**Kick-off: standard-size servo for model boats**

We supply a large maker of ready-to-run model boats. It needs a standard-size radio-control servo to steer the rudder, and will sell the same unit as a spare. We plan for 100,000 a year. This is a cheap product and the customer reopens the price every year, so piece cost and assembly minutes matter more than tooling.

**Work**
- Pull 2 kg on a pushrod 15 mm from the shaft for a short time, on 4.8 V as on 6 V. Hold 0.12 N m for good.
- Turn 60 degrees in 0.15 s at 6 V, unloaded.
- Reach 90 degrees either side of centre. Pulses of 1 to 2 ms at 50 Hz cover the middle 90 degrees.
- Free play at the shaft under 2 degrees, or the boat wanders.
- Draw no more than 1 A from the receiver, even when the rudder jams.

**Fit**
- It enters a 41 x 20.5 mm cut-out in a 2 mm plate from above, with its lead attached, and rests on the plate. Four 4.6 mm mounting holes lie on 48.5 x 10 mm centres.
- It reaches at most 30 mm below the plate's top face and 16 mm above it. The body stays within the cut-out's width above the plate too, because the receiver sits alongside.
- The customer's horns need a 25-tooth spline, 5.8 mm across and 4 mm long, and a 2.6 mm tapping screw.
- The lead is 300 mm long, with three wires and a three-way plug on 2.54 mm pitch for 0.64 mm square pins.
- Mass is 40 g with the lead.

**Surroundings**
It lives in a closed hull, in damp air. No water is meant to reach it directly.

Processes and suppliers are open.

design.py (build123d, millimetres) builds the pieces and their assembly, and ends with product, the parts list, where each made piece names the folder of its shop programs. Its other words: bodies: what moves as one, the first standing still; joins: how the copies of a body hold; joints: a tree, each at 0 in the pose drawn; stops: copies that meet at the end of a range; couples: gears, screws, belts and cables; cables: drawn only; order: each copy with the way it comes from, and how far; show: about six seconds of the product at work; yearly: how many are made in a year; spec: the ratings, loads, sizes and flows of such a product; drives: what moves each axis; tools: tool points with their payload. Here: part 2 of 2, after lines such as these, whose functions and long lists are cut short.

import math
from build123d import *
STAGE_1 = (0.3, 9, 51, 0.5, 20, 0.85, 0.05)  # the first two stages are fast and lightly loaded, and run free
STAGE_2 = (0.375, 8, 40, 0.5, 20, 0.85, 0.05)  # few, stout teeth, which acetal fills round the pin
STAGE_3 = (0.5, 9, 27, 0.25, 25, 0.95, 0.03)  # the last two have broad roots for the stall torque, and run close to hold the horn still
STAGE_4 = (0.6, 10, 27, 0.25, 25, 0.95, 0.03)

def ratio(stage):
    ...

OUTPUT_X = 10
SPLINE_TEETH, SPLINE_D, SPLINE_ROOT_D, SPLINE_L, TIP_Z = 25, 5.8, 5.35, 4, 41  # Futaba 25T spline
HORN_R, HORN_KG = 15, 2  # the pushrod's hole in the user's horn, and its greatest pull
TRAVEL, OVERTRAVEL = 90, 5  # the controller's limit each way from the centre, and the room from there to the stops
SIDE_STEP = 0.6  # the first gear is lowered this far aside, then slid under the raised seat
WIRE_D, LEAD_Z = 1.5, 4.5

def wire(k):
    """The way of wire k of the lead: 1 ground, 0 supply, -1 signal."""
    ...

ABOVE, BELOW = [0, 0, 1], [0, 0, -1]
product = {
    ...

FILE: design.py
    "couples": [
        {"follows": "third gear", "drive": "output", "ratio": -ratio(STAGE_4), "between": ["Third gear-1", "Output gear-1"]},
        {"follows": "second gear", "drive": "third gear", "ratio": -ratio(STAGE_3), "between": ["Second gear-1", "Third gear-1"]},
        {"follows": "first gear", "drive": "second gear", "ratio": -ratio(STAGE_2), "between": ["First gear-1", "Second gear-1"]},
        {"follows": "rotor", "drive": "first gear", "ratio": -ratio(STAGE_1), "between": ["Pinion-1", "First gear-1"]},
    ],
    # 229.5 : 1 at 90% a stage. The board limits the motor to 0.83 A, 2.33 mN m, which gives 0.35 N m and spares the teeth;
    # at 4.8 V it stalls at 0.76 A and 0.32 N m. 15500 rpm gives 405 deg/s (0.15 s for 60 deg).
    "drives": [{"joint": "output", "by": ["Motor-1", "Motor shaft-1"], "rated": 0.12, "peak": 0.35, "speed": 405, "brake": False}],
    # The tool point is the pushrod's hole in the user's horn. 2 kg there is 0.29 N m, the short-time load; 0.8 kg may stay on for good.
    "tools": [{"on": "Output gear-1", "at": [OUTPUT_X + HORN_R, 0, TIP_Z], "payload_kg": HORN_KG}],
    # Supply: 4.8 to 6 V from the receiver, 0.85 A at most; red wire to J1.2, black to J1.1 (26 AWG, plug 3 A).
    # Rail 3.3 V: regulator U2, 5 mA, for controller U1 and the potentiometer.
    # Motor: interlocked H-bridge Q1 to Q4 (4 A) that drives, coasts or brakes, with shunt R7; its two tags are soldered into the board at M1.
    # Potentiometer: three legs soldered into the board at RV1; the wiper goes to U1's analogue input.
    # Command: white wire to J1.3 and through R1 to U1; without pulses U1 turns the bridge off. There is no holding brake or stop button.
    "cables": [{"d": WIRE_D, "finish": finish, "through": wire(k)} for k, finish in ((1, "black plastic"), (0, "#e02020 plastic"), (-1, "white plastic"))],
    "order": [
        {"group": "motor", "steps": [
            {"put": ["Motor-1", "Motor shaft-1"]},
            {"put": ["Pinion-1"], "from": ABOVE, "travel": 5},
        ]},
        {"group": "cover", "steps": [
            {"put": ["Gear cover-1"]},
            {"put": ["Bush-1"], "from": BELOW, "travel": 14},
        ]},
        {"put": ["Middle case-1"]},
        {"put": ["Potentiometer-1", "Potentiometer shaft-1"], "from": BELOW, "travel": 30},
        {"put": ["Potentiometer screw-1"], "from": BELOW, "travel": 20},
        {"put": ["@motor"], "from": BELOW, "travel": 24},
        {"put": ["Motor screw-1", "Motor screw-2"], "from": ABOVE, "travel": 12},
        # The board is laid on its ribs, over the fixed legs and tags, and soldered there, so its joints carry no strain.
        {"put": ["Board-1"], "from": BELOW, "travel": 10},
        # Grommet and plug already hang on the lead, and come in with the board
        {"put": ["Grommet-1"], "from": BELOW, "travel": 10},
        {"put": ["Plug-1", "Contact-1", "Contact-2", "Contact-3"], "from": ABOVE, "travel": 10},
        {"put": ["Bottom cover-1"], "from": BELOW, "travel": 10},
        {"put": ["First gear-1"], "path": [[SIDE_STEP, 0, 0], [0, 0, 12]]},
        {"put": ["Long pin-1", "Short pin-1"], "from": ABOVE, "travel": 12},
        {"put": ["Second gear-1"], "from": ABOVE, "travel": 12},
        {"put": ["Output gear-1"], "from": ABOVE, "travel": 12},
        {"put": ["Third gear-1"], "from": ABOVE, "travel": 18},
        # Teeth, pins, boss and bush are greased before the cover goes on; the grease is no piece
        {"put": ["@cover"], "from": ABOVE, "travel": 20},
        {"put": [f"Case screw-{n}" for n in (1, 2, 3, 4)], "from": BELOW, "travel": 32},
    ],
    "show": [
        {"move": {"output": 45}, "seconds": 0.8},
        {"move": {"output": -45}, "seconds": 1.2},
        {"move": {"output": TRAVEL}, "seconds": 1.4},
        {"move": {"output": -TRAVEL}, "seconds": 1.8},
        {"move": {"output": 0}, "seconds": 1},
    ],
    "spec": {
        "grams": 40,
        "size": [None, None, TIP_Z],
        "volts": 6,
        "watts": 5,
        "loads": [{"joint": "output", "newton_metres": 0.35},
                  {"on": "Output gear-1", "newtons": 10 * HORN_KG, "way": [0, 1, 0], "at": [OUTPUT_X, 0, TIP_Z]}],  # the pushrod's side pull
    },
}
